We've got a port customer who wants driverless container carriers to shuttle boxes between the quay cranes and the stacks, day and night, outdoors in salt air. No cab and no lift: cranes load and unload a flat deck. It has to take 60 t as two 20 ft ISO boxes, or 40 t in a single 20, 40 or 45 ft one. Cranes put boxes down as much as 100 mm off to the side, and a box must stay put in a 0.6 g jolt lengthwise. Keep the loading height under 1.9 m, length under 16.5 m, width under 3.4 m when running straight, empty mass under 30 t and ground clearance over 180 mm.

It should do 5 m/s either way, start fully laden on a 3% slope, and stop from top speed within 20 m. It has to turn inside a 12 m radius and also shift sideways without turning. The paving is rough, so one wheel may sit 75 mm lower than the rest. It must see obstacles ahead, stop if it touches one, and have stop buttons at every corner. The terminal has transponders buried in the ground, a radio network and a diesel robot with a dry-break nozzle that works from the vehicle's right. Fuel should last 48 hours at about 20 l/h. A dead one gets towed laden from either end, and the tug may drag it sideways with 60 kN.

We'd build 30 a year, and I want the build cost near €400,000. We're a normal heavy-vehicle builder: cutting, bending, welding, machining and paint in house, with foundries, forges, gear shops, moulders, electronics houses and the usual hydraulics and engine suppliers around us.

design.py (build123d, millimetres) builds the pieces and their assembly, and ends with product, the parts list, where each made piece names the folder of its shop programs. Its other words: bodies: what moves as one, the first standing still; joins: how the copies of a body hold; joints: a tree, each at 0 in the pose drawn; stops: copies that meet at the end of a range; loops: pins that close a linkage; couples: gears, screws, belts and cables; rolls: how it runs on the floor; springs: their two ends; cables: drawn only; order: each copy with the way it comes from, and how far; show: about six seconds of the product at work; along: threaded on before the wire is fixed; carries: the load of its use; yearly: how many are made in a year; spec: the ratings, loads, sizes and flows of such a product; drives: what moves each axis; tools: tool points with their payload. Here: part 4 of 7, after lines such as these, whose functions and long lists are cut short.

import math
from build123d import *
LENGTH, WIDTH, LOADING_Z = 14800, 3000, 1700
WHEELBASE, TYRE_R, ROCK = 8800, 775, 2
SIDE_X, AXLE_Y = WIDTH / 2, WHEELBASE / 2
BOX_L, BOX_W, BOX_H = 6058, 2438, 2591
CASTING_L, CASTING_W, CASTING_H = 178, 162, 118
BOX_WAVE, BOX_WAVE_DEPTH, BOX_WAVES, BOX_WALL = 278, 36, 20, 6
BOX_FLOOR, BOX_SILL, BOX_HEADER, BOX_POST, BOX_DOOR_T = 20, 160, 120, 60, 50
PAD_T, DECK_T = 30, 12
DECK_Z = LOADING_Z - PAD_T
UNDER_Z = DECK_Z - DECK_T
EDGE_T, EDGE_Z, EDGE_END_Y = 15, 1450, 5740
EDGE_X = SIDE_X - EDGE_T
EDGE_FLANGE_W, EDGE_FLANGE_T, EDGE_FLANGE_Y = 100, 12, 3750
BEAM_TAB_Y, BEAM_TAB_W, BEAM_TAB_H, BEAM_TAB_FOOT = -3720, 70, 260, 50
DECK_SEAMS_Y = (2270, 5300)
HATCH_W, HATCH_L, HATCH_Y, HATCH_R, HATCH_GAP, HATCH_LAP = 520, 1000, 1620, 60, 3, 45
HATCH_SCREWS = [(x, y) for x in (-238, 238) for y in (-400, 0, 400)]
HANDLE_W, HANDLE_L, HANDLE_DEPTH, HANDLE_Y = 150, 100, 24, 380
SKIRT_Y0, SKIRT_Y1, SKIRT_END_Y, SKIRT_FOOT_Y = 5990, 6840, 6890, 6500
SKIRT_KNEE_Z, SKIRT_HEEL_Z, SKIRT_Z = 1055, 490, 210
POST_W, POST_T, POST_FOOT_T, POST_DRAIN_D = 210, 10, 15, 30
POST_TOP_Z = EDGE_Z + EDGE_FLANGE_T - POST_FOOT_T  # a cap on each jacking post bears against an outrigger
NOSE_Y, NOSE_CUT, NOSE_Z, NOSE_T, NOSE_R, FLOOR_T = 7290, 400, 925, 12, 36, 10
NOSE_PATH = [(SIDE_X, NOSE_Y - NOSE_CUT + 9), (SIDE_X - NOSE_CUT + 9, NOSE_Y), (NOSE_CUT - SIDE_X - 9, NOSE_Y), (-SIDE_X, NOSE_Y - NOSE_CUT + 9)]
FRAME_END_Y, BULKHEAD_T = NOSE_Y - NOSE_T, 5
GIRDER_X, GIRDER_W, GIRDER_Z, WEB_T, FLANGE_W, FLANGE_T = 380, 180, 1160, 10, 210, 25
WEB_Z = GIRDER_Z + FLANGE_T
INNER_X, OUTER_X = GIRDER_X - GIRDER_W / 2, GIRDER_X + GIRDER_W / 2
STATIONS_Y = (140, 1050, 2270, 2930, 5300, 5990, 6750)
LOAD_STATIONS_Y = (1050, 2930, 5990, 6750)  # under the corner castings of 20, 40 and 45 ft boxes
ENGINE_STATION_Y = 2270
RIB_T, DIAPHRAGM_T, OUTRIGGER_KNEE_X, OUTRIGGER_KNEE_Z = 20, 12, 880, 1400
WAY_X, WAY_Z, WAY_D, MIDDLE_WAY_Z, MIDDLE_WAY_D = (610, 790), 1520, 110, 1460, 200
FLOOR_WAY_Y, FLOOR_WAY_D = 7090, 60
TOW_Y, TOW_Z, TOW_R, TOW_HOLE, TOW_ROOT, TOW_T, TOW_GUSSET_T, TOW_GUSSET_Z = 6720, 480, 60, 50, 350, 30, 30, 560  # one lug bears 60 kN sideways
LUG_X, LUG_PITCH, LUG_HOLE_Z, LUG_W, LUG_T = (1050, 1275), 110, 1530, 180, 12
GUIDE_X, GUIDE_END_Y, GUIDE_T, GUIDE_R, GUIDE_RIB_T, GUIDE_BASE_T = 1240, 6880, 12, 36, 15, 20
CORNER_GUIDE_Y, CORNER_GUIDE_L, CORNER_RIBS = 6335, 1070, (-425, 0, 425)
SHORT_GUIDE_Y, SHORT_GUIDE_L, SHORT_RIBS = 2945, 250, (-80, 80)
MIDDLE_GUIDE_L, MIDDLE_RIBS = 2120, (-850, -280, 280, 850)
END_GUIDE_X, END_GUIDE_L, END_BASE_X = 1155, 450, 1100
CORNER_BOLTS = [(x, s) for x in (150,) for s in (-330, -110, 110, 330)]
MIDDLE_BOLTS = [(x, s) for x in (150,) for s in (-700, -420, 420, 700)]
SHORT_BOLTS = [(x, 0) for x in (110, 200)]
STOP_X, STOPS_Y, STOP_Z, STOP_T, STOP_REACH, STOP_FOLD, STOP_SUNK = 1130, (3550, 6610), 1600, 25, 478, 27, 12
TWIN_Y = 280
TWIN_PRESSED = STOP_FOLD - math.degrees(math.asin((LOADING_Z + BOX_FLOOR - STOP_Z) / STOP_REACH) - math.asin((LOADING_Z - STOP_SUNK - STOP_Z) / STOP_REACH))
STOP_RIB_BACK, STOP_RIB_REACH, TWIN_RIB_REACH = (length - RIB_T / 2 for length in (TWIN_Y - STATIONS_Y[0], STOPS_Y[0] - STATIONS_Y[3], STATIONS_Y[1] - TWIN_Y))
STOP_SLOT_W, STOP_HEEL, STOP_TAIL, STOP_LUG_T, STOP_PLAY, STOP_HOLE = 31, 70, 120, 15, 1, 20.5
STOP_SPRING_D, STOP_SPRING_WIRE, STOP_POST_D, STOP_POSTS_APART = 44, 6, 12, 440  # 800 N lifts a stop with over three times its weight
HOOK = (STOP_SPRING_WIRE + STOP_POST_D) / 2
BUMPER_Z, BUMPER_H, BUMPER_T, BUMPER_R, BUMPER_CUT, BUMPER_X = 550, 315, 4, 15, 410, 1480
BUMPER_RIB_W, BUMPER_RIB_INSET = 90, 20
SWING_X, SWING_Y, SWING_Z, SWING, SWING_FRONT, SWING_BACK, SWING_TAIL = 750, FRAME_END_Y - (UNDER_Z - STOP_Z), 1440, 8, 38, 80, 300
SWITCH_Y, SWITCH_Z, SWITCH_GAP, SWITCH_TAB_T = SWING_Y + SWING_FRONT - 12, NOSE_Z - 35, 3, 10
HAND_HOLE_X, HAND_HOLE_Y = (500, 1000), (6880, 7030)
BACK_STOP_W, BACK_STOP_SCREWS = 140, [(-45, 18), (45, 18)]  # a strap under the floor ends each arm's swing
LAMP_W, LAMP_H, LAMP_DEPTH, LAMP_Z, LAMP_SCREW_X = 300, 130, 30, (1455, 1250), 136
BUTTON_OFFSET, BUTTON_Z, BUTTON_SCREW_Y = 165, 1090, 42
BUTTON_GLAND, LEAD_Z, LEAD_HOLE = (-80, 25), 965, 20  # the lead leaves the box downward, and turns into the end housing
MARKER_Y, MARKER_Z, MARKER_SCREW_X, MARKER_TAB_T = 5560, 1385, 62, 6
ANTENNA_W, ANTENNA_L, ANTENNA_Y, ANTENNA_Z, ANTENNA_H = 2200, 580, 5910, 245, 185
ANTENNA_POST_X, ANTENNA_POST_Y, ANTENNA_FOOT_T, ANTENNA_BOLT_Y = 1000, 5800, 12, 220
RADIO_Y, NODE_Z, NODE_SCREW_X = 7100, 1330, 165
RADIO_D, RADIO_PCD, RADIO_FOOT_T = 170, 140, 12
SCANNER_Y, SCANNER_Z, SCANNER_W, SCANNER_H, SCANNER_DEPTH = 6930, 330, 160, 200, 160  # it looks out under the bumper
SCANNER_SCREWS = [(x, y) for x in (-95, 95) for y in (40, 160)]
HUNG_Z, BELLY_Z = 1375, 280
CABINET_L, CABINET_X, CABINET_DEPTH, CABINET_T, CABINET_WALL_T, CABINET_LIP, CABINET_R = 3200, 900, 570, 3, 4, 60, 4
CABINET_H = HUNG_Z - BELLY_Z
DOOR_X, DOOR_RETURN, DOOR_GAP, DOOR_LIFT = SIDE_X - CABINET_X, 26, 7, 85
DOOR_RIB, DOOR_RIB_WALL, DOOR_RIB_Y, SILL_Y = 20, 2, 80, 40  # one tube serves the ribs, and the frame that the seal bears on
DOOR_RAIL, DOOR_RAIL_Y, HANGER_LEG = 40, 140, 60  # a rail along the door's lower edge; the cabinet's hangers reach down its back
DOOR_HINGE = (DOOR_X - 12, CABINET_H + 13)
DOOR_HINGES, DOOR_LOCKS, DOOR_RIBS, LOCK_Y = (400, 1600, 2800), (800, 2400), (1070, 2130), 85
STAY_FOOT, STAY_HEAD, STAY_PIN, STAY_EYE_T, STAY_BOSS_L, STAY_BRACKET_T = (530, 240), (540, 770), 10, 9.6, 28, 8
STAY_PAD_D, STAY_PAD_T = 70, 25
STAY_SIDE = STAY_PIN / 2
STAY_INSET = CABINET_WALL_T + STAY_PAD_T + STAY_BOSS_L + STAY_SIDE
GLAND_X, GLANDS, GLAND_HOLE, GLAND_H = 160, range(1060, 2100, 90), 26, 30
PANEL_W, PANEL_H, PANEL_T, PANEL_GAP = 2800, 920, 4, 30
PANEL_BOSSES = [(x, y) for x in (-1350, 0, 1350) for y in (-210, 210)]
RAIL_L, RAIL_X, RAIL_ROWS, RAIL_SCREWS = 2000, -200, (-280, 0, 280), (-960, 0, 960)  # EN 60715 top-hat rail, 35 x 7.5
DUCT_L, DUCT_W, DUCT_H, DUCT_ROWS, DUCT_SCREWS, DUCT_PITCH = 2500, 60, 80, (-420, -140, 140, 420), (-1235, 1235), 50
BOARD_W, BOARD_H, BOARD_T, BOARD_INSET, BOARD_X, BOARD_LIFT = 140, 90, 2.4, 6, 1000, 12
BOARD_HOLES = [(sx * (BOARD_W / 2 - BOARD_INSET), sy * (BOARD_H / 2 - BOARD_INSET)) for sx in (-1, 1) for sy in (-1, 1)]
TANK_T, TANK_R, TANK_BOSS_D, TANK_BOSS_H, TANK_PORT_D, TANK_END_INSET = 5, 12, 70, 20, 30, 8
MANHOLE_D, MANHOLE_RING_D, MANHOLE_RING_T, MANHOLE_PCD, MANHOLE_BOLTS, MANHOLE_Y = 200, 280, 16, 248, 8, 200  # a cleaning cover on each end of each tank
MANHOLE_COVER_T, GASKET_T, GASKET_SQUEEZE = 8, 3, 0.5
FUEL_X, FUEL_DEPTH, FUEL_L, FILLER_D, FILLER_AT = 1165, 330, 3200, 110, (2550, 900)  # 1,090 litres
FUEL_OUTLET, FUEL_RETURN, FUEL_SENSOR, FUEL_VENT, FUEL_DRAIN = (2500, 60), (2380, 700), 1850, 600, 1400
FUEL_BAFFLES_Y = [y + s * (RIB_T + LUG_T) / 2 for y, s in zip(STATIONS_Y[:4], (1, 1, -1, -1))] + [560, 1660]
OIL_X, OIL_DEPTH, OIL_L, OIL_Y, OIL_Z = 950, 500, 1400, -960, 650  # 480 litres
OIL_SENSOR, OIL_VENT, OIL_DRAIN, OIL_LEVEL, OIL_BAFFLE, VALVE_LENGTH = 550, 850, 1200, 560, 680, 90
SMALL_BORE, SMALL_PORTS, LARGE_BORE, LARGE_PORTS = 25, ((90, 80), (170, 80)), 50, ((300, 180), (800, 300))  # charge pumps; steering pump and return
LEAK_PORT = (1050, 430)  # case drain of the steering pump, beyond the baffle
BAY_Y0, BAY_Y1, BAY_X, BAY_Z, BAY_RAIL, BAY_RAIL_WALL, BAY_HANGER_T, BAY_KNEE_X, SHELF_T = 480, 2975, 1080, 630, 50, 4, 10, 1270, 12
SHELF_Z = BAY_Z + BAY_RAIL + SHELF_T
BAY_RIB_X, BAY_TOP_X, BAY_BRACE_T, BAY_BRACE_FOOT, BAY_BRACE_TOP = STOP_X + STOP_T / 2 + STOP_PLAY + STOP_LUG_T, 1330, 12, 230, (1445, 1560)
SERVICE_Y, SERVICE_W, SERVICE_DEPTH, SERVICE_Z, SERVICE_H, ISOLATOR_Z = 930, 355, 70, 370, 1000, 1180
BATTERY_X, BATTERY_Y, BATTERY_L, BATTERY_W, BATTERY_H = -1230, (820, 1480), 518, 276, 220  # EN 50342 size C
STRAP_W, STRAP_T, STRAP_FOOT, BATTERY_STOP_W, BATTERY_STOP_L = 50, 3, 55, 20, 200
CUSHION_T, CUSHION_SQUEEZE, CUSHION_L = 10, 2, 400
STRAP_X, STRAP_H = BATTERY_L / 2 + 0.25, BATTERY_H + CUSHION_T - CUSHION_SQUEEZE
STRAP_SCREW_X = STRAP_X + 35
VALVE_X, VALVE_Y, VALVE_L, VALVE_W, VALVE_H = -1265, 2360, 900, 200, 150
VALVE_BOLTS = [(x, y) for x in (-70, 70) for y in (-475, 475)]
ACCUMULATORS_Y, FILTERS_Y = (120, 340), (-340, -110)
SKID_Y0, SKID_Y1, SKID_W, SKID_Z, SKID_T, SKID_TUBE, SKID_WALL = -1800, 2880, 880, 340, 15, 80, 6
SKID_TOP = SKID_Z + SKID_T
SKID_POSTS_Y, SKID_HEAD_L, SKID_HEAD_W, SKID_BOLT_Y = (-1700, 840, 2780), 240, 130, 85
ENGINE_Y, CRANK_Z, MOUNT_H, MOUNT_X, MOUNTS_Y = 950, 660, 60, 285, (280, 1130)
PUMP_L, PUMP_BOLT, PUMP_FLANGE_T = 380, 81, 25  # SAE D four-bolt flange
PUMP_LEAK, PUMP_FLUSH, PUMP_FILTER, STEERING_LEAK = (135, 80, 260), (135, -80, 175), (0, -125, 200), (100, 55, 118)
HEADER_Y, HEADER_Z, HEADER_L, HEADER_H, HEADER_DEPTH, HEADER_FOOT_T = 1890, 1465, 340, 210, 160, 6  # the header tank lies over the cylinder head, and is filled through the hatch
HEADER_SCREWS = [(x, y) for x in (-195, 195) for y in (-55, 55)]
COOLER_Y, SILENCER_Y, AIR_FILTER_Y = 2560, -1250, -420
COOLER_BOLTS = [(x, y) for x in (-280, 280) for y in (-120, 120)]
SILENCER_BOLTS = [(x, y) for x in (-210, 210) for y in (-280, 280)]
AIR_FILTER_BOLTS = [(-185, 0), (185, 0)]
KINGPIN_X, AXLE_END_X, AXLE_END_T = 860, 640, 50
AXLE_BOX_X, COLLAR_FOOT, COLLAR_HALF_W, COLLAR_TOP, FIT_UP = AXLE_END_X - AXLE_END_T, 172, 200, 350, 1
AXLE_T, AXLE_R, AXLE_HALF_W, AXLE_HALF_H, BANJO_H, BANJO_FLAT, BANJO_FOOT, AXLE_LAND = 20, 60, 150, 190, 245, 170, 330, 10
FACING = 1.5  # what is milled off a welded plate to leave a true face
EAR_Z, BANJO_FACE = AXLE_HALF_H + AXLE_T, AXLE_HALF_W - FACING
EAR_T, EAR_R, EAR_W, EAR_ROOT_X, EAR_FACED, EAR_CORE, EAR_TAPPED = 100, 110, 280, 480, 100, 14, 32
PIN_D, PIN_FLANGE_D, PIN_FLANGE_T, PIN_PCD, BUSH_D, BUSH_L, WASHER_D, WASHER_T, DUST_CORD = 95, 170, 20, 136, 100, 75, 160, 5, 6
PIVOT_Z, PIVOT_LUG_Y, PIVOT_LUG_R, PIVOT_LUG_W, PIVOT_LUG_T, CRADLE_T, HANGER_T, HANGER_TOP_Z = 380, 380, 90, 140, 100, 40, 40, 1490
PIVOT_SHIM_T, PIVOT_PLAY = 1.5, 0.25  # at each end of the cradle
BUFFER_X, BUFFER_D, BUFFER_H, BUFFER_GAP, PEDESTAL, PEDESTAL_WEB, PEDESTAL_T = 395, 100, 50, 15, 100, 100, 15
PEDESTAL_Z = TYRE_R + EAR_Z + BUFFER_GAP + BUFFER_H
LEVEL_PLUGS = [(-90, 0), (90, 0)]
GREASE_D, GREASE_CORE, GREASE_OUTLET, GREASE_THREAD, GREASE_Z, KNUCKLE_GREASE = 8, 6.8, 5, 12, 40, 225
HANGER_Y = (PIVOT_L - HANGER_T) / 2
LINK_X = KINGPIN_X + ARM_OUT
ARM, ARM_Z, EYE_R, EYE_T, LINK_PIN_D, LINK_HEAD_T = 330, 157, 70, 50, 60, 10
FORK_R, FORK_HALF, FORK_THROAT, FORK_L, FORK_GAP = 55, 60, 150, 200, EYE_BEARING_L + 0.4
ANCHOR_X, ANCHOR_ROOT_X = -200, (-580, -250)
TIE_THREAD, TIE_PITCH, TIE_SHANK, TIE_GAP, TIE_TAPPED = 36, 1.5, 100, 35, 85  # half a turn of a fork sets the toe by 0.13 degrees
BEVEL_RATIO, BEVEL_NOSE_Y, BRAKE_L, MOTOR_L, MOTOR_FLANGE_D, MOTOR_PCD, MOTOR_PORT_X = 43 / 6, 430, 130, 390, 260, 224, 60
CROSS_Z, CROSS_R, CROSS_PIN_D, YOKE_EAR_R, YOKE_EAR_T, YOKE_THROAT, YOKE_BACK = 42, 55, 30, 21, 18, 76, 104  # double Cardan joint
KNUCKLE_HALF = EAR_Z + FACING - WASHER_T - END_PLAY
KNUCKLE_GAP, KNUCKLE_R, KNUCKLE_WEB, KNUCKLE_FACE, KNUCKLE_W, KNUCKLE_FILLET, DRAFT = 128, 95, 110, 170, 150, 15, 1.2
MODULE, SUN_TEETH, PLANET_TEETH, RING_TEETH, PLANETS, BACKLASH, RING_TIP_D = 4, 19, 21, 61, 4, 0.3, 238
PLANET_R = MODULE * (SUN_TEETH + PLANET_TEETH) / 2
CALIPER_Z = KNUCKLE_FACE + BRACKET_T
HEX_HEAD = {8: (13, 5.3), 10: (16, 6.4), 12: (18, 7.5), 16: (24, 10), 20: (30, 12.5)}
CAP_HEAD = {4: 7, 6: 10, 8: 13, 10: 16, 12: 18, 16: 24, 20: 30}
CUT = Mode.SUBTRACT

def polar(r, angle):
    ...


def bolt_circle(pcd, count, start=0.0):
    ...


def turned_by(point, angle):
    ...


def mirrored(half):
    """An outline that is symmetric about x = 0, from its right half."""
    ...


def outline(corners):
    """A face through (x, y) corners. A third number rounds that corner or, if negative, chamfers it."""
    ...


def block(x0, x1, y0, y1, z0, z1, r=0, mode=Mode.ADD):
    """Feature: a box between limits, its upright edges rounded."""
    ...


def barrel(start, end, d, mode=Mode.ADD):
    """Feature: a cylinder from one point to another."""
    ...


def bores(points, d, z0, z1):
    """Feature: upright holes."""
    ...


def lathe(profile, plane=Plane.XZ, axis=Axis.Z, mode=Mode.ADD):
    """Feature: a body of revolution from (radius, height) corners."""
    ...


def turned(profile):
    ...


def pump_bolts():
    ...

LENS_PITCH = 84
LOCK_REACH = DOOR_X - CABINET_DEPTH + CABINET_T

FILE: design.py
def stay_length(lift):
    x, y = turned_by((STAY_HEAD[0] - DOOR_HINGE[0], STAY_HEAD[1] - DOOR_HINGE[1]), lift)
    return math.dist((DOOR_HINGE[0] + x, DOOR_HINGE[1] + y), STAY_FOOT)


STAY_PISTON = 45
STAY_END = STAY_PISTON + 15 + stay_length(DOOR_LIFT) - stay_length(0)


def stay_eye(way):
    barrel((0, 0, -STAY_EYE_T / 2), (0, 0, STAY_EYE_T / 2), 18)
    barrel((way * 6, 0, 0), (way * 30, 0, 0), 8)
    bores([(0, 0)], STAY_PIN + 0.2, -STAY_EYE_T, STAY_EYE_T)


def make_stay_tube():
    with BuildPart() as part:
        stay_eye(1)
        lathe([(25, 0), (25, 11, 4), (STAY_END + 20, 11, 3), (STAY_END + 20, 5), (STAY_END, 5), (STAY_END, 9), (32, 9), (32, 0)], Plane.XY, Axis.X)
    return part.part


def make_stay_rod():
    piston = STAY_PISTON - stay_length(0)
    with BuildPart() as part:
        stay_eye(-1)
        lathe([(piston, 0), (piston, 8.95), (piston + 15, 8.95), (piston + 15, 4.95), (-25, 4.95), (-25, 0)], Plane.XY, Axis.X)
    return part.part


# ---------------------------------------------------------------- the load

def make_container():
    """A 20 ft box with its doors toward -y."""
    x, y, roof = BOX_W / 2, BOX_L / 2, BOX_H - 25
    wave = [(-139, 0), (-103, 0), (-35, BOX_WAVE_DEPTH), (35, BOX_WAVE_DEPTH), (103, 0)]
    side = [(x - 8 - depth, (k - (BOX_WAVES - 1) / 2) * BOX_WAVE + s) for k in range(BOX_WAVES) for s, depth in wave[1:]]
    inner = x - 8 - BOX_WAVE_DEPTH - BOX_WALL
    with BuildPart() as part:
        extrude(Pos(0, 0, BOX_FLOOR) * outline(mirrored([(x - 8, 8 - y), *side, (x - 8, y - 8)])), roof - BOX_FLOOR)
        for s in (-1, 1):
            for z0, z1 in ((15, BOX_SILL), (roof - 55, roof + 5)):
                block(*sorted((s * (x - 60), s * (x - 4))), 20 - y, y - 20, z0, z1)
        for k in range(8):
            block(-1040 + 270 * k, -880 + 270 * k, y - 45, y, BOX_SILL, roof - 60, mode=CUT)
        block(-inner, inner, 80 - y, y - 55, BOX_SILL, roof - BOX_WALL, mode=CUT)
        block(BOX_POST - x, x - BOX_POST, -y, 90 - y, BOX_SILL, BOX_H - BOX_HEADER, mode=CUT)
        for sx in (-1, 1):
            for sy in (-1, 1):
                for z in (0, BOX_H - CASTING_H):
                    block(*sorted((sx * x, sx * (x - CASTING_W))), *sorted((sy * y, sy * (y - CASTING_L))), z, z + CASTING_H)
                    centre = (sx * (x - 89), sy * (y - 102), z + CASTING_H / 2)
                    barrel((sx * (x - 30), *centre[1:]), (sx * x, *centre[1:]), 64, CUT)
                    barrel((centre[0], sy * (y - 30), centre[2]), (centre[0], sy * y, centre[2]), 64, CUT)
    return part.part


BOX_DOOR_W, BOX_DOOR_H = BOX_W / 2 - BOX_POST, BOX_H - BOX_SILL - BOX_HEADER


def make_container_door():
    with BuildPart() as part:
        block(6, BOX_DOOR_W, -BOX_DOOR_H / 2, BOX_DOOR_H / 2, -BOX_DOOR_T, 0)
        for y in (-540, 0, 540):
            extrude(Plane.YZ.offset(110) * outline([(y - 90, 1), (y - 40, -34), (y + 40, -34), (y + 90, 1)]), BOX_DOOR_W - 200, mode=CUT)
        for y in (-1020, -350, 350, 1020):
            block(BOX_DOOR_W - 130, BOX_DOOR_W, y - 40, y + 40, 0, 22)
    return part.part


def make_container_rod():
    half = BOX_DOOR_H / 2
    with BuildPart() as part:
        barrel((0, -half, 20), (0, half, 20), 34)
        for y in (110 - half, -200, 420, half - 110):
            block(-55, 55, y - 40, y + 40, 0, 30, 8)
        block(0, 270, -720, -685, 14, 26)
    return part.part


# ---------------------------------------------------------------- bought: fasteners

def hex_bolt(d, length):
    flats, height = HEX_HEAD[d]
    with BuildPart() as part:
        with BuildSketch():
            RegularPolygon(flats / 2, 6, major_radius=False)
        extrude(amount=height)
        barrel((0, 0, -length), (0, 0, 0), d)
    return part.part


def cap_screw(d, length):
    with BuildPart() as part:
        lathe([(0, -length), (d / 2, -length), (d / 2, 0), (CAP_HEAD[d] / 2, 0), (CAP_HEAD[d] / 2, d), (0, d)])
        with BuildSketch(Plane.XY.offset(d)):
            RegularPolygon(0.4 * d, 6, major_radius=False)
        extrude(amount=-0.55 * d, mode=CUT)
    return part.part


def countersunk_screw(d, length):
    with BuildPart() as part:
        lathe([(0, -length), (d / 2, -length), (d / 2, -0.62 * d), (1.12 * d, 0), (0, 0)])
        with BuildSketch():
            RegularPolygon(0.3 * d, 6, major_radius=False)
        extrude(amount=-0.44 * d, mode=CUT)
    return part.part


def stud(d, length):
    return turned([(0, -length), (d / 2, -length, -0.6), (d / 2, 0), (0, 0)])


def hex_nut(d, flats, height):
    with BuildPart() as part:
        with BuildSketch():
            RegularPolygon(flats / 2, 6, major_radius=False)
            Circle(d / 2, mode=CUT)
        extrude(amount=height)
    return part.part


def nut(d):
    return hex_nut(d, HEX_HEAD[d][0], 0.9 * d)


def thin_nut(d):
    return hex_nut(d, HEX_HEAD[d][0], 0.5 * d)


def make_switch_nut():
    return hex_nut(18, 24, 4)


def nylon_nut(d):
    with BuildPart() as part:
        add(nut(d))
        lathe([(d / 2, 0.9 * d), (0.7 * d, 0.9 * d), (0.6 * d, 1.2 * d), (d / 2, 1.2 * d)])
    return part.part


def make_stay_screw():
    """ISO 7379 shoulder screw; z = 0 is under its head."""
    with BuildPart() as part:
        lathe([(0, -STAY_PIN - 13), (4, -STAY_PIN - 13), (4, -STAY_PIN), (STAY_PIN / 2, -STAY_PIN), (STAY_PIN / 2, 0), (8, 0), (8, 7), (0, 7)])
        with BuildSketch(Plane.XY.offset(7)):
            RegularPolygon(2.5, 6, major_radius=False)
        extrude(amount=-4, mode=CUT)
    return part.part


def fastener(name):
    standard, d, *length = FASTENERS[name]
    return {"ISO4017": hex_bolt, "ISO4762": cap_screw, "ISO10642": countersunk_screw, "ROD": stud, "ISO4032": nut, "ISO4035": thin_nut, "ISO7040": nylon_nut}[standard](d, *length)


# Screws from M8 up are of class 10.9, and those of the wheel ends of 12.9; all are set with thread locker
# The stop bolt is one with a plain shank to ISO 4014, and the level plugs sit on copper rings
FASTENERS = {
    "Hatch screw": ("ISO10642", 10, 25), "Guide bolt": ("ISO4017", 20, 45), "Stop bolt": ("ISO4017", 20, 90), "Stop nut": ("ISO7040", 20),
    "Spring post": ("ISO4762", STOP_POST_D, 55), "Manhole bolt": ("ISO4017", 10, 25), "Lug bolt": ("ISO4017", 16, 30), "Skid bolt": ("ISO4017", 20, 40),
    "Mount bolt": ("ISO4017", 16, 40), "Pump bolt": ("ISO4017", 20, 50), "Foot bolt": ("ISO4017", 12, 25), "Valve bolt": ("ISO4017", 12, 30),
    "Strap bolt": ("ISO4017", 8, 16), "Isolator screw": ("ISO4762", 6, 12), "Antenna bolt": ("ISO4017", 12, 30), "Node screw": ("ISO4762", 8, 20), "Scanner screw": ("ISO4762", 8, 20),
    "Lamp screw": ("ISO4762", 6, 30), "Marker screw": ("ISO4762", 6, 12), "Radio screw": ("ISO4762", 6, 25), "Panel screw": ("ISO4762", 8, 20), "Rail screw": ("ISO4762", 4, 6),
    "Bumper bolt": ("ISO4017", 10, 20), "Board screw": ("ISO4762", 4, 8), "Boss screw": ("ISO4762", 8, 40), "Tongue screw": ("ISO4762", 6, 10),
    "Bevel bolt": ("ISO4017", 16, 45), "Cover bolt": ("ISO4017", 16, 25), "Level plug": ("ISO4017", 12, 16), "Brake screw": ("ISO4762", 16, 50), "Motor screw": ("ISO4762", 16, 50), "Kingpin bolt": ("ISO4017", 16, 45),
    "Pivot bolt": ("ISO4017", 16, 40), "Keeper bolt": ("ISO4017", 16, 30), "Sensor stud": ("ROD", 12, 210),
    "Spindle screw": ("ISO4762", 20, 70), "Caliper screw": ("ISO4762", 20, 60), "Disc screw": ("ISO4762", 16, 45), "Ring screw": ("ISO4762", 10, 30),
    "Cheek screw": ("ISO4762", 16, 150), "Carrier screw": ("ISO4762", 12, 160), "Post nut": ("ISO4035", STOP_POST_D), "Stud nut": ("ISO4035", 12),
}


# ---------------------------------------------------------------- where the copies stand

ENDS = [Location(), Rot(0, 0, 180)]  # front, rear
AXLES = [end * Pos(0, AXLE_Y, TYRE_R) for end in ENDS]
SIDES = (1, -1)
WHEEL_ENDS = [axle * Pos(s * KINGPIN_X, 0, 0) * Rot(0, 90 * s, 0) for axle in AXLES for s in SIDES]
FLIP = Rot(180, 0, 0)


def facing(origin, z_dir, x_dir):
    return Plane(origin=origin, z_dir=z_dir, x_dir=x_dir).location


def across(x, y, z, t=0):
    """A plate that stands across the vehicle, its middle at y."""
    return facing((x, y + t / 2, z), (0, -1, 0), (1, 0, 0))


def along(x, y, z, t=0):
    """A plate that stands along the vehicle, its middle at x."""
    return facing((x - t / 2, y, z), (1, 0, 0), (0, 1, 0))


def within(frames, places):
    return [frame * place for frame in frames for place in places]


def spots(points, z):
    return [Pos(x, y, z) for x, y in points]


def plus_minus(*values):
    return [s * v for v in values for s in SIDES]


def guides(y):
    """Frames of guides on the right side and, turned, on the left: x outward, y up, z along the guide."""
    return within(ENDS, [across(GUIDE_X, v, LOADING_Z) for v in (plus_minus(y) if y else [0])])


def end_guides(x):
    return within(ENDS, [along(v, GUIDE_END_Y, LOADING_Z) for v in plus_minus(x)])


def ribs(offsets):
    return [Pos(0, 0, s - GUIDE_RIB_T / 2) for s in offsets]


def hung(x_lugs, stations, way):
    """Lugs against the outriggers at those stations, each on the side that way gives for it."""
    return [facing((x, y + s * RIB_T / 2, HUNG_Z), (0, s, 0), (-s, 0, 0)) for y, s in zip(stations, way) for x in x_lugs]


def stay_line(z):
    angle = math.degrees(math.atan2(STAY_HEAD[1] - STAY_FOOT[1], STAY_HEAD[0] - STAY_FOOT[0]))
    return Pos(*STAY_FOOT, z) * Rot(0, 0, angle)


def spring_line(place, tail, pressed=0):
    """From the post in the tail of a lever, which is pressed so far, to the post on its lug."""
    x, y = turned_by((0, -tail), -pressed)
    return place * Pos(x, y) * Rot(0, 0, -math.degrees(math.asin((y + tail) / STOP_POSTS_APART)))


def planet_phase(angle):
    """How far a planet at that angle is turned, to mesh with the ring."""
    return (angle * (1 - RING_TEETH / PLANET_TEETH)) % (360 / PLANET_TEETH)


LYING = Rot(-90, 0, 0)  # lays a flat piece into the frame of a guide
SHORT_BASES = guides(SHORT_GUIDE_Y) + end_guides(END_BASE_X)
GUIDE_BOLTS = [frame * LYING * Pos(x, s, GUIDE_BASE_T) for frames, bolts in ((guides(CORNER_GUIDE_Y), CORNER_BOLTS), (guides(0), MIDDLE_BOLTS), (SHORT_BASES, SHORT_BOLTS)) for frame in frames for x, s in bolts]
STOPS = within(ENDS, [facing((x, y, STOP_Z), (-1, 0, 0), (0, -1, 0)) for y in STOPS_Y for x in plus_minus(STOP_X)])
SWINGS = within(ENDS, [facing((x, SWING_Y, SWING_Z), (1, 0, 0), (0, 0, -1)) for x in plus_minus(SWING_X)])
TWINS = within(ENDS, [facing((x, TWIN_Y, STOP_Z), (1, 0, 0), (0, 1, 0)) for x in plus_minus(STOP_X)])
DECK_STOPS, PRESSED = STOPS + TWINS, [0] * len(STOPS) + [TWIN_PRESSED] * len(TWINS)
SPRUNG = DECK_STOPS + SWINGS
STOP_SPRING_Z, STOP_FORK = STOP_T / 2 + 28, STOP_T / 2 + STOP_PLAY + STOP_LUG_T
FORK_SIDES = [Pos(0, 0, z - STOP_LUG_T / 2) for z in plus_minus(STOP_FORK - STOP_LUG_T / 2)]
SPRING_LINES = [spring_line(place, STOP_TAIL, pressed) for place, pressed in zip(DECK_STOPS, PRESSED)] + [spring_line(place, SWING_TAIL) for place in SWINGS]
SPRING_LUGS = [Pos((spring * Pos(STOP_POSTS_APART, 0, STOP_SPRING_Z + 24)).position - place.position) * place for place, spring in zip(SPRUNG, SPRING_LINES)]
SWITCHES = within(ENDS, [facing((s * (SWING_X - STOP_T / 2 - SWITCH_GAP), SWITCH_Y, SWITCH_Z), (-s, 0, 0), (0, -s, 0)) for s in SIDES])

BACK_STOPS = within(ENDS, [Pos(s * SWING_X, HAND_HOLE_Y[1], NOSE_Z) * Rot(0, 180, 0) for s in SIDES])
SCANNERS = within(ENDS, [facing((0, SCANNER_Y, SCANNER_Z), (0, 1, 0), (-1, 0, 0))])
RADIOS = within(ENDS, [Pos(0, RADIO_Y, DECK_Z)])
NOSE_MIDDLE = [(a + b) / 2 for a, b in zip(*NOSE_PATH[:2])]
CORNERS = [(end * facing((s * NOSE_MIDDLE[0], NOSE_MIDDLE[1], 0), (s, 1, 0), (-1, s, 0)), -s) for end in ENDS for s in SIDES]
LAMPS = [(corner * Pos(0, z, 0), out) for corner, out in CORNERS for z in LAMP_Z]
BUTTONS = [corner * Pos(out * BUTTON_OFFSET, BUTTON_Z, 0) for corner, out in CORNERS]
MARKERS = within(ENDS, [facing((s * EDGE_X, MARKER_Y, MARKER_Z), (s, 0, 0), (0, s, 0)) for s in SIDES])
NODES = within(ENDS, [facing((0, STATIONS_Y[5] + RIB_T / 2, NODE_Z), (0, 1, 0), (-1, 0, 0))])
CABINET = ENDS[1] * across(CABINET_X, CABINET_L, BELLY_Z)
PANEL = CABINET * facing((CABINET_T + PANEL_GAP + PANEL_T, CABINET_H / 2, CABINET_L / 2), (1, 0, 0), (0, 0, -1))
STAYS_Z = (STAY_INSET, CABINET_L - STAY_INSET)
GLAND_TOPS = [CABINET * Pos(GLAND_X, CABINET_H, z) * LYING for z in GLANDS]
LOCKS = [CABINET * facing((DOOR_X, LOCK_Y, z), (1, 0, 0), (0, 0, -1)) for z in DOOR_LOCKS]
FUEL_TANK, OIL_TANK = across(FUEL_X, FUEL_L, BELLY_Z), across(OIL_X, OIL_Y, OIL_Z)
TANK_BACK = facing((0, 0, 0), (-1, 0, 0), (0, 0, 1))
FUEL_BACK, OIL_BACK = FUEL_TANK * TANK_BACK, OIL_TANK * TANK_BACK
TANK_TOPS = [tank * Pos(depth / 2, height, z) * LYING for tank, depth, height, holes in ((FUEL_TANK, FUEL_DEPTH, CABINET_H, (FUEL_SENSOR, FUEL_VENT)), (OIL_TANK, OIL_DEPTH, HUNG_Z - OIL_Z, (OIL_SENSOR, OIL_VENT))) for z in holes]
TANK_DRAINS = [tank * Pos(depth / 2, 0, z) * LYING * FLIP for tank, depth, z in ((FUEL_TANK, FUEL_DEPTH, FUEL_DRAIN), (OIL_TANK, OIL_DEPTH, OIL_DRAIN))]
TANK_ENDS = [tank * Pos(depth / 2, 0, z) * Rot(0, turn, 0) for tank, depth, length in ((FUEL_TANK, FUEL_DEPTH, FUEL_L), (OIL_TANK, OIL_DEPTH, OIL_L)) for z, turn in ((TANK_END_INSET, 180), (length - TANK_END_INSET, 0))]
MANHOLES, OIL_ENDS = within(TANK_ENDS, [Pos(0, MANHOLE_Y, 0)]), within(TANK_ENDS[2:], [Pos(0, OIL_LEVEL, 0)])
FUEL_PORTS, LEAK = within([FUEL_BACK], spots((FUEL_OUTLET, FUEL_RETURN), TANK_T)), OIL_BACK * Pos(*LEAK_PORT, TANK_T)
ON_BOSS, COVER_SEAT = Pos(0, 0, TANK_BOSS_H), MANHOLE_RING_T + GASKET_T - GASKET_SQUEEZE
LUGS_AT = hung([-x for x in LUG_X], [-y for y in STATIONS_Y[:4:3]], (1, 1)) + hung(LUG_X[1:], STATIONS_Y[:4], (1, 1, -1, -1)) + hung(LUG_X, [-y for y in STATIONS_Y[1:3]], (-1, 1))
RETURN_FILTER, = hung(LUG_X[:1], [-STATIONS_Y[0]], [1])
HEADER = facing((INNER_X - PANEL_GAP, HEADER_Y, HEADER_Z), (-1, 0, 0), (0, -1, 0))
VALVES, ENGINE = Pos(VALVE_X, VALVE_Y, SHELF_Z), Pos(0, ENGINE_Y, CRANK_Z)
PUMPS = [across(0, ENGINE_Y - k * PUMP_L, CRANK_Z) for k in range(3)]
SKID_POSTS = [(x, y) for x in plus_minus(GIRDER_X) for y in SKID_POSTS_Y]
ISOLATOR = facing((BAY_RAIL + CABINET_T - SIDE_X, SERVICE_Y + SERVICE_W / 2, ISOLATOR_Z), (-1, 0, 0), (0, -1, 0))
INPUTS = within(AXLES, [across(0, 0, 0)])  # z from the axle's centre toward the motor
COLLARS = within(AXLES, [facing((s * AXLE_BOX_X, 0, 0), (s, 0, 0), (0, s, 0)) for s in SIDES])
COVERS = within(AXLES, [facing((0, BANJO_FACE, 0), (0, 1, 0), (1, 0, 0))])
KINGPINS = within(WHEEL_ENDS, [Rot(0, 90 * s, 0) for s in SIDES])  # z along the kingpin, away from the wheel's axis
PIVOTS = within(AXLES, [across(0, 0, PIVOT_Z)])
# The bushes of kingpins and pivots: z outward, x toward the nipple
KING_SEATS = within(WHEEL_ENDS, [facing((s * (KNUCKLE_HALF - BUSH_L), 0, 0), (s, 0, 0), (0, *polar(1, KNUCKLE_GREASE))) for s in SIDES])
PIVOT_SEATS = within(PIVOTS, [facing((0, 0, s * (PIVOT_LUG_Y - PIVOT_LUG_T)), (0, 0, s), (0, 1, 0)) for s in SIDES])
LINKS = within(AXLES, [Pos(LINK_X, ARM, -ARM_Z), Pos(-LINK_X, ARM, -ARM_Z), Pos(LINK_X, ARM, ARM_Z), Pos(ANCHOR_X, ARM, ARM_Z)])
ANGLE_SENSORS = within(AXLES, [Pos(-KINGPIN_X, 0, EAR_Z + EAR_T + PIN_FLANGE_T) * Rot(0, 0, 180)])
ENCODERS = within(INPUTS, [Pos(-80, 0, BEVEL_NOSE_Y + BRAKE_L + 230) * Rot(0, -90, 0)])
PLANET_ANGLES = [360 * k / PLANETS for k in range(PLANETS)]
PLANET_AXES = within(WHEEL_ENDS, [Pos(*polar(PLANET_R, a)) * Rot(0, 0, planet_phase(a)) for a in PLANET_ANGLES])
CROSSES = within(WHEEL_ENDS, [Pos(0, 0, z) for z in plus_minus(CROSS_Z)])
CALIPERS = within(WHEEL_ENDS, [Pos(0, 0, CALIPER_Z) * Rot(0, 0, -90)])
TIE_ENDS = within(AXLES, [facing((s * (LINK_X - FORK_L - TIE_GAP), ARM, -ARM_Z), (s, 0, 0), (0, 1, 0)) for s in SIDES])
BOX_DOORS = facing((0, 45 - BOX_L / 2, LOADING_Z + BOX_SILL + BOX_DOOR_H / 2), (0, -1, 0), (1, 0, 0))


def on_rail(row, *offsets):
    return [PANEL * Pos(x, RAIL_ROWS[row], 0) for x in offsets]


PLACES = {
    # frame
    "Girder flange": [Pos(x, 0, GIRDER_Z) for x in plus_minus(GIRDER_X)],
    "Girder web": [along(x, 0, WEB_Z, WEB_T) for x in plus_minus(INNER_X + WEB_T / 2, OUTER_X - WEB_T / 2)],
    "Diaphragm": [across(x, y, WEB_Z, DIAPHRAGM_T) for x in plus_minus(GIRDER_X) for y in plus_minus(*LOAD_STATIONS_Y, AXLE_Y - HANGER_Y, AXLE_Y, AXLE_Y + HANGER_Y)],
    "Cross plate": [across(0, y, WEB_Z, RIB_T) for y in plus_minus(*STATIONS_Y) if y != ENGINE_STATION_Y],
    "Axle hanger": within(PIVOTS, [Pos(0, 0, z - HANGER_T / 2) for z in plus_minus(HANGER_Y)]),
    "Outrigger": within(ENDS, [across(OUTER_X, y, WEB_Z, RIB_T) for y in plus_minus(*STATIONS_Y)]),
    "Edge beam": within(ENDS, [along(EDGE_X, 0, EDGE_Z)]),
    "Edge flange": within(ENDS, [Pos(EDGE_X - EDGE_FLANGE_W, 0, EDGE_Z)]),
    "Beam tab": [along(-SIDE_X, BEAM_TAB_Y, EDGE_Z)],
    "Skirt": within(ENDS, [along(x, SKIRT_Y1, SKIRT_Z, EDGE_T) for x in plus_minus(SIDE_X - EDGE_T / 2)]),
    "Jacking post": within(ENDS, [Pos(EDGE_X, y, SKIRT_Z + POST_FOOT_T) for y in (SKIRT_FOOT_Y, -SKIRT_Y1)]),
    "Jacking foot": [end * Pos(EDGE_X, y, z) for z in (SKIRT_Z, POST_TOP_Z) for end in ENDS for y in (SKIRT_FOOT_Y, -SKIRT_Y1)],
    "Tow lug": within(ENDS, [along(x, TOW_Y, TOW_Z, TOW_T) for x in plus_minus(GIRDER_X)]),
    "Tow gusset": within(ENDS, [Pos(x, STATIONS_Y[-1], 0) * turn * across(TOW_T / 2, 0, GIRDER_Z, TOW_GUSSET_T) for x in plus_minus(GIRDER_X) for turn in ENDS]),
    "End plate": within(ENDS, [Pos(0, NOSE_Y, NOSE_Z)]),
    "End floor": within(ENDS, [Pos(0, NOSE_Y, NOSE_Z)]),
    "End bulkhead": within(ENDS, [across(0, SKIRT_Y1 + BULKHEAD_T, NOSE_Z + FLOOR_T, BULKHEAD_T)]),
    "Middle deck": [Pos(0, 0, UNDER_Z)],
    "Axle deck": within(ENDS, [Pos(0, DECK_SEAMS_Y[0], UNDER_Z)]),
    "End deck": within(ENDS, [Pos(0, NOSE_Y, UNDER_Z)]),
    "Hatch ledge": [Pos(0, HATCH_Y, UNDER_Z - DECK_T)],
    "Hatch": [Pos(0, HATCH_Y, UNDER_Z)],
    "Hatch handle": [Pos(0, HATCH_Y + y, DECK_Z) for y in plus_minus(HANDLE_Y)],
    "Hatch screw": [Pos(x, HATCH_Y + y, DECK_Z) for x, y in HATCH_SCREWS],
    "Corner pad": within(ENDS, [Pos(GUIDE_X, CORNER_GUIDE_Y, DECK_Z), Pos(GUIDE_X, -CORNER_GUIDE_Y, LOADING_Z) * FLIP]),
    "Short pad": within(ENDS, [Pos(GUIDE_X, y, DECK_Z) for y in plus_minus(SHORT_GUIDE_Y)]),
    "Middle pad": within(ENDS, [Pos(GUIDE_X, 0, DECK_Z)]),
    "Pedestal": within(ENDS, [Pos(0, AXLE_Y, 0) * turn * across(BUFFER_X, 0, PEDESTAL_Z + PEDESTAL_T, PEDESTAL_WEB) for turn in ENDS]),
    "Pedestal plate": within(ENDS, [Pos(x, AXLE_Y, PEDESTAL_Z) for x in plus_minus(BUFFER_X)]),
    "Rock buffer": [Pos(x, AXLE_Y, PEDESTAL_Z) for x in plus_minus(BUFFER_X)],
    "Axle seat": [ENDS[1] * Pos(x, AXLE_Y, TYRE_R + EAR_Z) for x in plus_minus(BUFFER_X)],
    "Antenna post": within(ENDS, [Pos(x, ANTENNA_POST_Y, ANTENNA_Z + ANTENNA_H + ANTENNA_FOOT_T) for x in plus_minus(ANTENNA_POST_X)]),
    "Antenna foot": within(ENDS, [Pos(x, ANTENNA_Y, ANTENNA_Z + ANTENNA_H) for x in plus_minus(ANTENNA_POST_X)]),
    "Marker tab": within(MARKERS, [Pos(0, 0, -MARKER_TAB_T)]),
    "Scanner bracket": within(SCANNERS, [Pos(0, 0, -RIB_T)]),
    # open bay
    "Bay hanger": [ENDS[1] * across(BAY_X, -y, BAY_Z, BAY_HANGER_T) for y in (BAY_Y0 - BAY_HANGER_T / 2, BAY_Y1 + BAY_HANGER_T / 2)],
    "Bay brace": [along(-BAY_RIB_X - 2 * BAY_BRACE_T, BAY_Y0 - BAY_HANGER_T, BAY_Z, BAY_BRACE_T)],
    "Bay rail": [across(x, BAY_Y1, BAY_Z + BAY_RAIL / 2) for x in (BAY_RAIL / 2 - SIDE_X, -BAY_X - BAY_RAIL / 2)],
    "Shelf": [VALVES * Pos(0, 0, -SHELF_T)],
    "Service panel": [Pos(BAY_RAIL - SIDE_X, SERVICE_Y, SERVICE_Z)],
    "Isolator": [ISOLATOR],
    "Isolator screw": within([ISOLATOR], spots([(-40, 0), (40, 0)], CABINET_T)),
    "Battery": [Pos(BATTERY_X, y, SHELF_Z) for y in BATTERY_Y],
    "Battery stop": [Pos(BATTERY_X + x, y, SHELF_Z) for y in BATTERY_Y for x in (-(BATTERY_W + BATTERY_STOP_W) / 2 - 0.2, (BATTERY_W + BATTERY_STOP_W) / 2 + 0.2)],
    "Battery strap": [along(BATTERY_X, y, SHELF_Z, STRAP_W) for y in BATTERY_Y],
    "Battery cushion": [Pos(BATTERY_X, y, SHELF_Z + STRAP_H - CUSHION_T) for y in BATTERY_Y],
    "Strap bolt": [Pos(BATTERY_X, y + s, SHELF_Z + STRAP_T) for y in BATTERY_Y for s in plus_minus(STRAP_SCREW_X)],
    "Valve block": [VALVES],
    "Valve bolt": within([VALVES], spots(VALVE_BOLTS, 15)),
    "Accumulator": [VALVES * Pos(0, y, VALVE_H) for y in ACCUMULATORS_Y],
    "Oil filter": [VALVES * Pos(0, y, 0) * FLIP for y in FILTERS_Y] + within(PUMPS[:2], [Pos(PUMP_FILTER) * Rot(90, 0, 0)]),
    # guides and end stops
    "Corner guide": within(guides(CORNER_GUIDE_Y), [Pos(0, 0, -CORNER_GUIDE_L / 2)]),
    "Middle guide": within(guides(0), [Pos(0, 0, -MIDDLE_GUIDE_L / 2)]),
    "Short guide": within(guides(SHORT_GUIDE_Y), [Pos(0, 0, -SHORT_GUIDE_L / 2)]),
    "End guide": within(end_guides(END_GUIDE_X), [Pos(0, 0, -END_GUIDE_L / 2)]),
    "Corner base": within(guides(CORNER_GUIDE_Y), [LYING]),
    "Middle base": within(guides(0), [LYING]),
    "Short base": within(SHORT_BASES, [LYING]),
    "Tall rib": within(guides(CORNER_GUIDE_Y), ribs(CORNER_RIBS)) + within(SHORT_BASES, ribs(SHORT_RIBS)),
    "Low rib": within(guides(0), ribs(MIDDLE_RIBS)),
    "Guide bolt": GUIDE_BOLTS,
    "End stop": [place * Rot(0, 0, STOP_FOLD - pressed) * Pos(0, 0, -STOP_T / 2) for place, pressed in zip(DECK_STOPS, PRESSED)],
    "Stop rib": within(STOPS, FORK_SIDES),
    "Twin rib": within(TWINS, FORK_SIDES),
    "Stop bearer": within(ENDS, [across(OUTER_X, y, UNDER_Z, RIB_T) for y in plus_minus(STOPS_Y[0] + STOP_RIB_BACK + RIB_T / 2)]),
    "Stop lug": within(SWINGS, FORK_SIDES),
    "Stop bolt": within(SPRUNG, [Pos(0, 0, STOP_FORK)]),
    "Stop nut": within(SPRUNG, [FLIP * Pos(0, 0, STOP_FORK)]),
    "Spring lug": SPRING_LUGS[:len(DECK_STOPS)],
    "Bumper lug": SPRING_LUGS[len(DECK_STOPS):],
    "Spring post": within(SPRING_LINES, [Pos(0, 0, STOP_SPRING_Z + 12), Pos(STOP_POSTS_APART, 0, STOP_SPRING_Z - 12) * FLIP]),
    "Post nut": within(SPRING_LINES, [Pos(0, 0, STOP_T / 2), Pos(STOP_POSTS_APART, 0, STOP_SPRING_Z + 24) * FLIP]),
    "Stop spring": within(SPRING_LINES, [Pos(-HOOK, 0, STOP_SPRING_Z) * Rot(0, 90, 0) * Rot(0, 0, 90)]),
    # bumpers
    "Bumper bar": within(ENDS, [Pos(0, LENGTH / 2, BUMPER_Z)]),
    "Bumper rib": within(ENDS, [Pos(0, LENGTH / 2, z) for z in (BUMPER_Z + BUMPER_RIB_INSET, BUMPER_Z + BUMPER_H - BUMPER_RIB_INSET - BUMPER_T)]),
    "Bumper arm": within(SWINGS, [Pos(0, 0, -STOP_T / 2)]),
    "Bumper stop": BACK_STOPS,
    "Bumper bolt": within(BACK_STOPS, spots(BACK_STOP_SCREWS, FLOOR_T)),
    "Switch tab": within(SWITCHES, [Pos(0, 0, SWITCH_TAB_T)]),
    "Bumper switch": SWITCHES,
    "Scanner": SCANNERS,
    "Scanner screw": within(SCANNERS, spots(SCANNER_SCREWS, 8)),
    # lamps, buttons, antennas
    "Lamp housing": [lamp for lamp, _ in LAMPS],
    "Amber lens": [lamp * Pos(out * LENS_PITCH, 0, LAMP_DEPTH) for lamp, out in LAMPS],
    "Red lens": [lamp * Pos(0, 0, LAMP_DEPTH) for lamp, _ in LAMPS],
    "Clear lens": [lamp * Pos(-out * LENS_PITCH, 0, LAMP_DEPTH) for lamp, out in LAMPS],
    "Stop button box": BUTTONS,
    "Stop button head": within(BUTTONS, [Pos(0, 0, 55)]),
    "Lamp screw": [lamp * Pos(x, 0, 20) for lamp, _ in LAMPS for x in plus_minus(LAMP_SCREW_X)] + within(BUTTONS, [Pos(0, y, 20) for y in plus_minus(BUTTON_SCREW_Y)]),
    "Side marker": MARKERS,
    "Marker screw": within(MARKERS, [Pos(x, 0, 5) for x in plus_minus(MARKER_SCREW_X)]),
    "Transponder antenna": within(ENDS, [Pos(0, ANTENNA_Y, ANTENNA_Z)]),
    "Antenna bolt": within(ENDS, [Pos(x, ANTENNA_Y + y, ANTENNA_Z + ANTENNA_H + ANTENNA_FOOT_T) for x in plus_minus(ANTENNA_POST_X) for y in plus_minus(ANTENNA_BOLT_Y)]),
    "Radio antenna": RADIOS,
    "Radio screw": within(RADIOS, spots(bolt_circle(RADIO_PCD, 4, 45), RADIO_FOOT_T)),
    "Way grommet": [across(x, y - RIB_T / 2, WAY_Z) for x, stations in ((-WAY_X[0], STATIONS_Y[:6]), *((x, STATIONS_Y[:2]) for x in plus_minus(WAY_X[1]))) for y in plus_minus(*stations)],
    "Middle grommet": within(ENDS, [across(0, y, MIDDLE_WAY_Z) for y in (STATIONS_Y[-1] - RIB_T / 2, SKIRT_Y1 + BULKHEAD_T / 2)]),
    "Lead grommet": within(BUTTONS, [Pos(0, LEAD_Z - BUTTON_Z, 0)]),
    "Floor grommet": within(ENDS, [Pos(0, FLOOR_WAY_Y, NOSE_Z) * FLIP]),
    "Bus node": NODES,
    "Node screw": within(NODES, [Pos(x, 0, 6) for x in plus_minus(NODE_SCREW_X)]),
    # cabinet
    "Cabinet hanger": [CABINET * Pos(0, 0, CABINET_L - y + RIB_T / 2) for y in STATIONS_Y[:4:3]],
    "Hanger lug": LUGS_AT[4:],
    "Lug bolt": within([*LUGS_AT, RETURN_FILTER], [Pos(x, LUG_HOLE_Z - HUNG_Z, LUG_T) for x in plus_minus(LUG_PITCH / 2)]),
    "Cabinet shell": [CABINET * Pos(0, 0, CABINET_WALL_T)],
    "Cabinet wall": [CABINET, CABINET * Pos(0, 0, CABINET_L - CABINET_WALL_T)],
    "Cabinet door": [CABINET * Pos(0, 0, DOOR_GAP)],
    "Door rail": [CABINET * Pos(DOOR_X - CABINET_T - DOOR_RAIL / 2, DOOR_RAIL_Y + DOOR_RAIL / 2, STAY_INSET - STAY_SIDE)],
    "Door rib": [CABINET * Pos(DOOR_X - CABINET_T - DOOR_RIB / 2, DOOR_RAIL_Y + DOOR_RAIL, z) * LYING for z in DOOR_RIBS],
    "Door sill": [CABINET * Pos(CABINET_DEPTH + DOOR_RIB / 2, y, CABINET_WALL_T) for y in (SILL_Y, CABINET_H - SILL_Y)],
    "Door jamb": [CABINET * Pos(CABINET_DEPTH + DOOR_RIB / 2, SILL_Y + DOOR_RIB / 2, CABINET_L / 2 + z) * LYING for z in plus_minus(CABINET_WALL_T + (DOOR_RIB - CABINET_L) / 2)],
    "Door seal": [CABINET * facing((DOOR_X - CABINET_T, CABINET_H / 2, CABINET_L / 2), (-1, 0, 0), (0, 0, 1))],
    "Stay pad": [CABINET * Pos(*STAY_FOOT, z) for z in (CABINET_WALL_T, CABINET_L - CABINET_WALL_T - STAY_PAD_T)],
    "Hinge pin half": [CABINET * Pos(*DOOR_HINGE, z) for z in DOOR_HINGES],
    "Hinge eye half": [CABINET * Pos(*DOOR_HINGE, z) for z in DOOR_HINGES],
    "Lock body": LOCKS,
    "Lock plug": LOCKS,
    "Lock nut": within(LOCKS, [FLIP * Pos(0, 0, CABINET_T)]),
    "Lock tongue": within(LOCKS, [Pos(0, 0, -LOCK_REACH - 4)]),
    "Tongue screw": within(LOCKS, [FLIP * Pos(0, 0, LOCK_REACH + 4)]),
    "Stay bracket": [CABINET * Pos(*STAY_HEAD, z - s * (STAY_SIDE + STAY_BRACKET_T / 2) - STAY_BRACKET_T / 2) for z, s in zip(STAYS_Z, SIDES)],
    "Stay tube": [CABINET * stay_line(z) for z in STAYS_Z],
    "Stay rod": [CABINET * stay_line(z) * Pos(stay_length(0), 0, 0) for z in STAYS_Z],
    "Stay boss": [CABINET * Pos(*STAY_FOOT, z) * Rot(90 + 90 * s, 0, 0) * Pos(0, 0, STAY_SIDE) for z, s in zip(STAYS_Z, SIDES)],
    "Boss screw": [CABINET * Pos(*STAY_FOOT, 0) * FLIP, CABINET * Pos(*STAY_FOOT, CABINET_L)],
    "Stay screw": [CABINET * Pos(*end, z) * Rot(90 - 90 * s, 0, 0) * Pos(0, 0, STAY_SIDE) for z, s in zip(STAYS_Z, SIDES) for end in (STAY_FOOT, STAY_HEAD)],
    "Cable gland": GLAND_TOPS,
    "Gland nut": within(GLAND_TOPS, [FLIP * Pos(0, 0, CABINET_T)]),
    "Panel boss": within([PANEL], spots(PANEL_BOSSES, -PANEL_T - PANEL_GAP)) + within([HEADER], spots(HEADER_SCREWS, -PANEL_GAP)),
    "Mounting plate": [PANEL * Pos(0, 0, -PANEL_T)],
    "Panel screw": within([PANEL], spots(PANEL_BOSSES, 0)) + within([HEADER], spots(HEADER_SCREWS, HEADER_FOOT_T)),
    "DIN rail": [PANEL * Pos(RAIL_X, y, 0) for y in RAIL_ROWS],
    "Cable duct": [PANEL * Pos(0, y, 0) for y in DUCT_ROWS],
    "Rail screw": [PANEL * Pos(RAIL_X + x, y, 1) for y in RAIL_ROWS for x in RAIL_SCREWS] + [PANEL * Pos(x, y, 2) for y in DUCT_ROWS for x in DUCT_SCREWS],
    "Power supply": on_rail(0, -1000),
    "Breaker bank": on_rail(0, -700),
    "Safety relay": on_rail(0, -350, -250),
    "Valve amplifier": on_rail(0, *range(0, 800, 100)),
    "Navigation computer": on_rail(1, -900),
    "Gyro": on_rail(1, -550),
    "Radio modem": on_rail(1, -350),
    "Vehicle PLC": on_rail(1, 500),
    "Terminal strip": on_rail(2, -500, 205),
    "Board spacer": [PANEL * Pos(BOARD_X + x, y, 0) for x, y in BOARD_HOLES],
    "Output board": [PANEL * Pos(BOARD_X, 0, BOARD_LIFT)],
    "Board screw": [PANEL * Pos(BOARD_X + x, y, BOARD_LIFT + BOARD_T) for x, y in BOARD_HOLES],
    # tanks
    "Fuel tank shell": [FUEL_TANK],
    "Fuel baffle": [across(FUEL_X, y, BELLY_Z, TANK_T) for y in FUEL_BAFFLES_Y],
    "Fuel tank end": [FUEL_TANK * Pos(0, 0, z) for z in (TANK_END_INSET, FUEL_L - TANK_END_INSET - TANK_T)],
    "Fuel tank back": [FUEL_BACK],
    "Fuel filler": [FUEL_TANK * Pos(FUEL_DEPTH, FILLER_AT[1], FILLER_AT[0]) * Rot(0, 90, 0)],
    "Oil tank shell": [OIL_TANK],
    "Oil tank end": [OIL_TANK * Pos(0, 0, z) for z in (TANK_END_INSET, OIL_L - TANK_END_INSET - TANK_T)],
    "Oil baffle": [OIL_TANK * Pos(0, 0, OIL_BAFFLE - TANK_T / 2)],
    "Oil tank back": [OIL_BACK],
    "Small valve": within([OIL_BACK], spots(SMALL_PORTS, TANK_T)),
    "Large valve": within([OIL_BACK], spots(LARGE_PORTS, TANK_T)),
    "Tank boss": [*TANK_TOPS[:2], TANK_DRAINS[0], *FUEL_PORTS, *TANK_TOPS[2:], TANK_DRAINS[1], *OIL_ENDS, LEAK],
    "Level sensor": within(TANK_TOPS[::2], [ON_BOSS]),
    "Breather": within(TANK_TOPS[1::2], [ON_BOSS]),
    "Fuel cock": [FUEL_PORTS[0] * ON_BOSS],
    "Hose union": within([FUEL_PORTS[1], LEAK], [ON_BOSS]),
    "Fill coupling": [OIL_ENDS[0] * ON_BOSS],
    "Sight glass": [OIL_ENDS[1] * ON_BOSS],
    "Manhole ring": MANHOLES,
    "Manhole gasket": within(MANHOLES, [Pos(0, 0, MANHOLE_RING_T)]),
    "Manhole cover": within(MANHOLES, [Pos(0, 0, COVER_SEAT)]),
    "Manhole bolt": within(MANHOLES, spots(bolt_circle(MANHOLE_PCD, MANHOLE_BOLTS), COVER_SEAT + MANHOLE_COVER_T)),
    # power pack
    "Skid plate": [Pos(0, 0, SKID_Z)],
    "Skid rail": [across(x, SKID_Y1, SKID_Z - SKID_TUBE / 2) for x in plus_minus(GIRDER_X)],
    "Skid post": spots(SKID_POSTS, SKID_TOP),
    "Skid head": spots(SKID_POSTS, GIRDER_Z - SKID_T),
    "Skid bolt": [Pos(x, y + s, GIRDER_Z - SKID_T) * FLIP for x, y in SKID_POSTS for s in plus_minus(SKID_BOLT_Y)],
    "Engine mount": [Pos(x, ENGINE_Y + y, SKID_TOP) for x in plus_minus(MOUNT_X) for y in MOUNTS_Y],
    "Engine": [ENGINE],
    "Mount bolt": [Pos(x, ENGINE_Y + y, SKID_TOP + MOUNT_H + 20) for x in plus_minus(MOUNT_X) for y in MOUNTS_Y],
    "Travel pump": PUMPS[:2],
    "Steering pump": PUMPS[2:],
    "Pump bolt": within(PUMPS, spots(pump_bolts(), PUMP_FLANGE_T)),
    "Cooler": [Pos(0, COOLER_Y, SKID_TOP)],
    "Header tank": [HEADER],
    "Return filter": [RETURN_FILTER],
    "Silencer": [Pos(0, SILENCER_Y, SKID_TOP)],
    "Air filter": [Pos(0, AIR_FILTER_Y, SKID_TOP)],
    "Foot bolt": [Pos(x, y0 + y, SKID_TOP + 10) for y0, bolts in ((COOLER_Y, COOLER_BOLTS), (SILENCER_Y, SILENCER_BOLTS), (AIR_FILTER_Y, AIR_FILTER_BOLTS)) for x, y in bolts],
    # axle housings and final drives
    "Axle web": within(AXLES, [turn * across(0, AXLE_T - AXLE_HALF_W, 0) for turn in ENDS[::-1]]),
    "Axle end": COLLARS,
    "Axle bulkhead": within(WHEEL_ENDS, [Pos(0, 0, BUFFER_X - AXLE_T / 2 - KINGPIN_X)]),
    "Axle chord": within(INPUTS, [Rot(0, 0, a) * Pos(0, 0, -AXLE_HALF_W - AXLE_LAND) for a in (0, 180)]),
    "Axle ear": within(WHEEL_ENDS, [facing((s * EAR_Z, 0, 0), (s, 0, 0), (0, 0, 1)) for s in SIDES]),
    "Level plug": within(COLLARS, spots(LEVEL_PLUGS, AXLE_END_T)),
    "Cradle web": within(AXLES, [along(x, 0, PIVOT_Z, CRADLE_T) for x in plus_minus((PIVOT_LUG_W + CRADLE_T) / 2)]),

    "Pivot lug": within(PIVOTS, [Pos(0, 0, z - PIVOT_LUG_T / 2) for z in plus_minus(PIVOT_LUG_Y - PIVOT_LUG_T / 2)]),
    "Cylinder lug": within(AXLES, [Pos(ANCHOR_X, ARM, ARM_Z - EYE_T / 2)]),
    "Pin bush": KING_SEATS,
    "Pivot bush": PIVOT_SEATS,
    "Grease nipple": within(KING_SEATS, [Pos(KNUCKLE_R, 0, BUSH_L - GREASE_Z) * Rot(0, 90, 0)]) + within(PIVOT_SEATS, [Pos(PIVOT_LUG_R, 0, PIVOT_LUG_T / 2) * Rot(0, 90, 0)])
                     + within(LINKS, [Pos(0, 0, FORK_HALF + LINK_HEAD_T)]),
    "Axle breather": within(AXLES, [Pos(0, 0, BANJO_H + AXLE_T)]),
    "Thrust washer": within(KINGPINS, [Pos(0, 0, EAR_Z + FACING - WASHER_T)]) + within(PIVOTS, [turn * Pos(0, 0, PIVOT_LUG_Y + PIVOT_PLAY) for turn in (Location(), FLIP)]),
    "Pivot shim": within(PIVOTS, [turn * Pos(0, 0, PIVOT_LUG_Y + PIVOT_PLAY + WASHER_T) for turn in (Location(), FLIP)]),
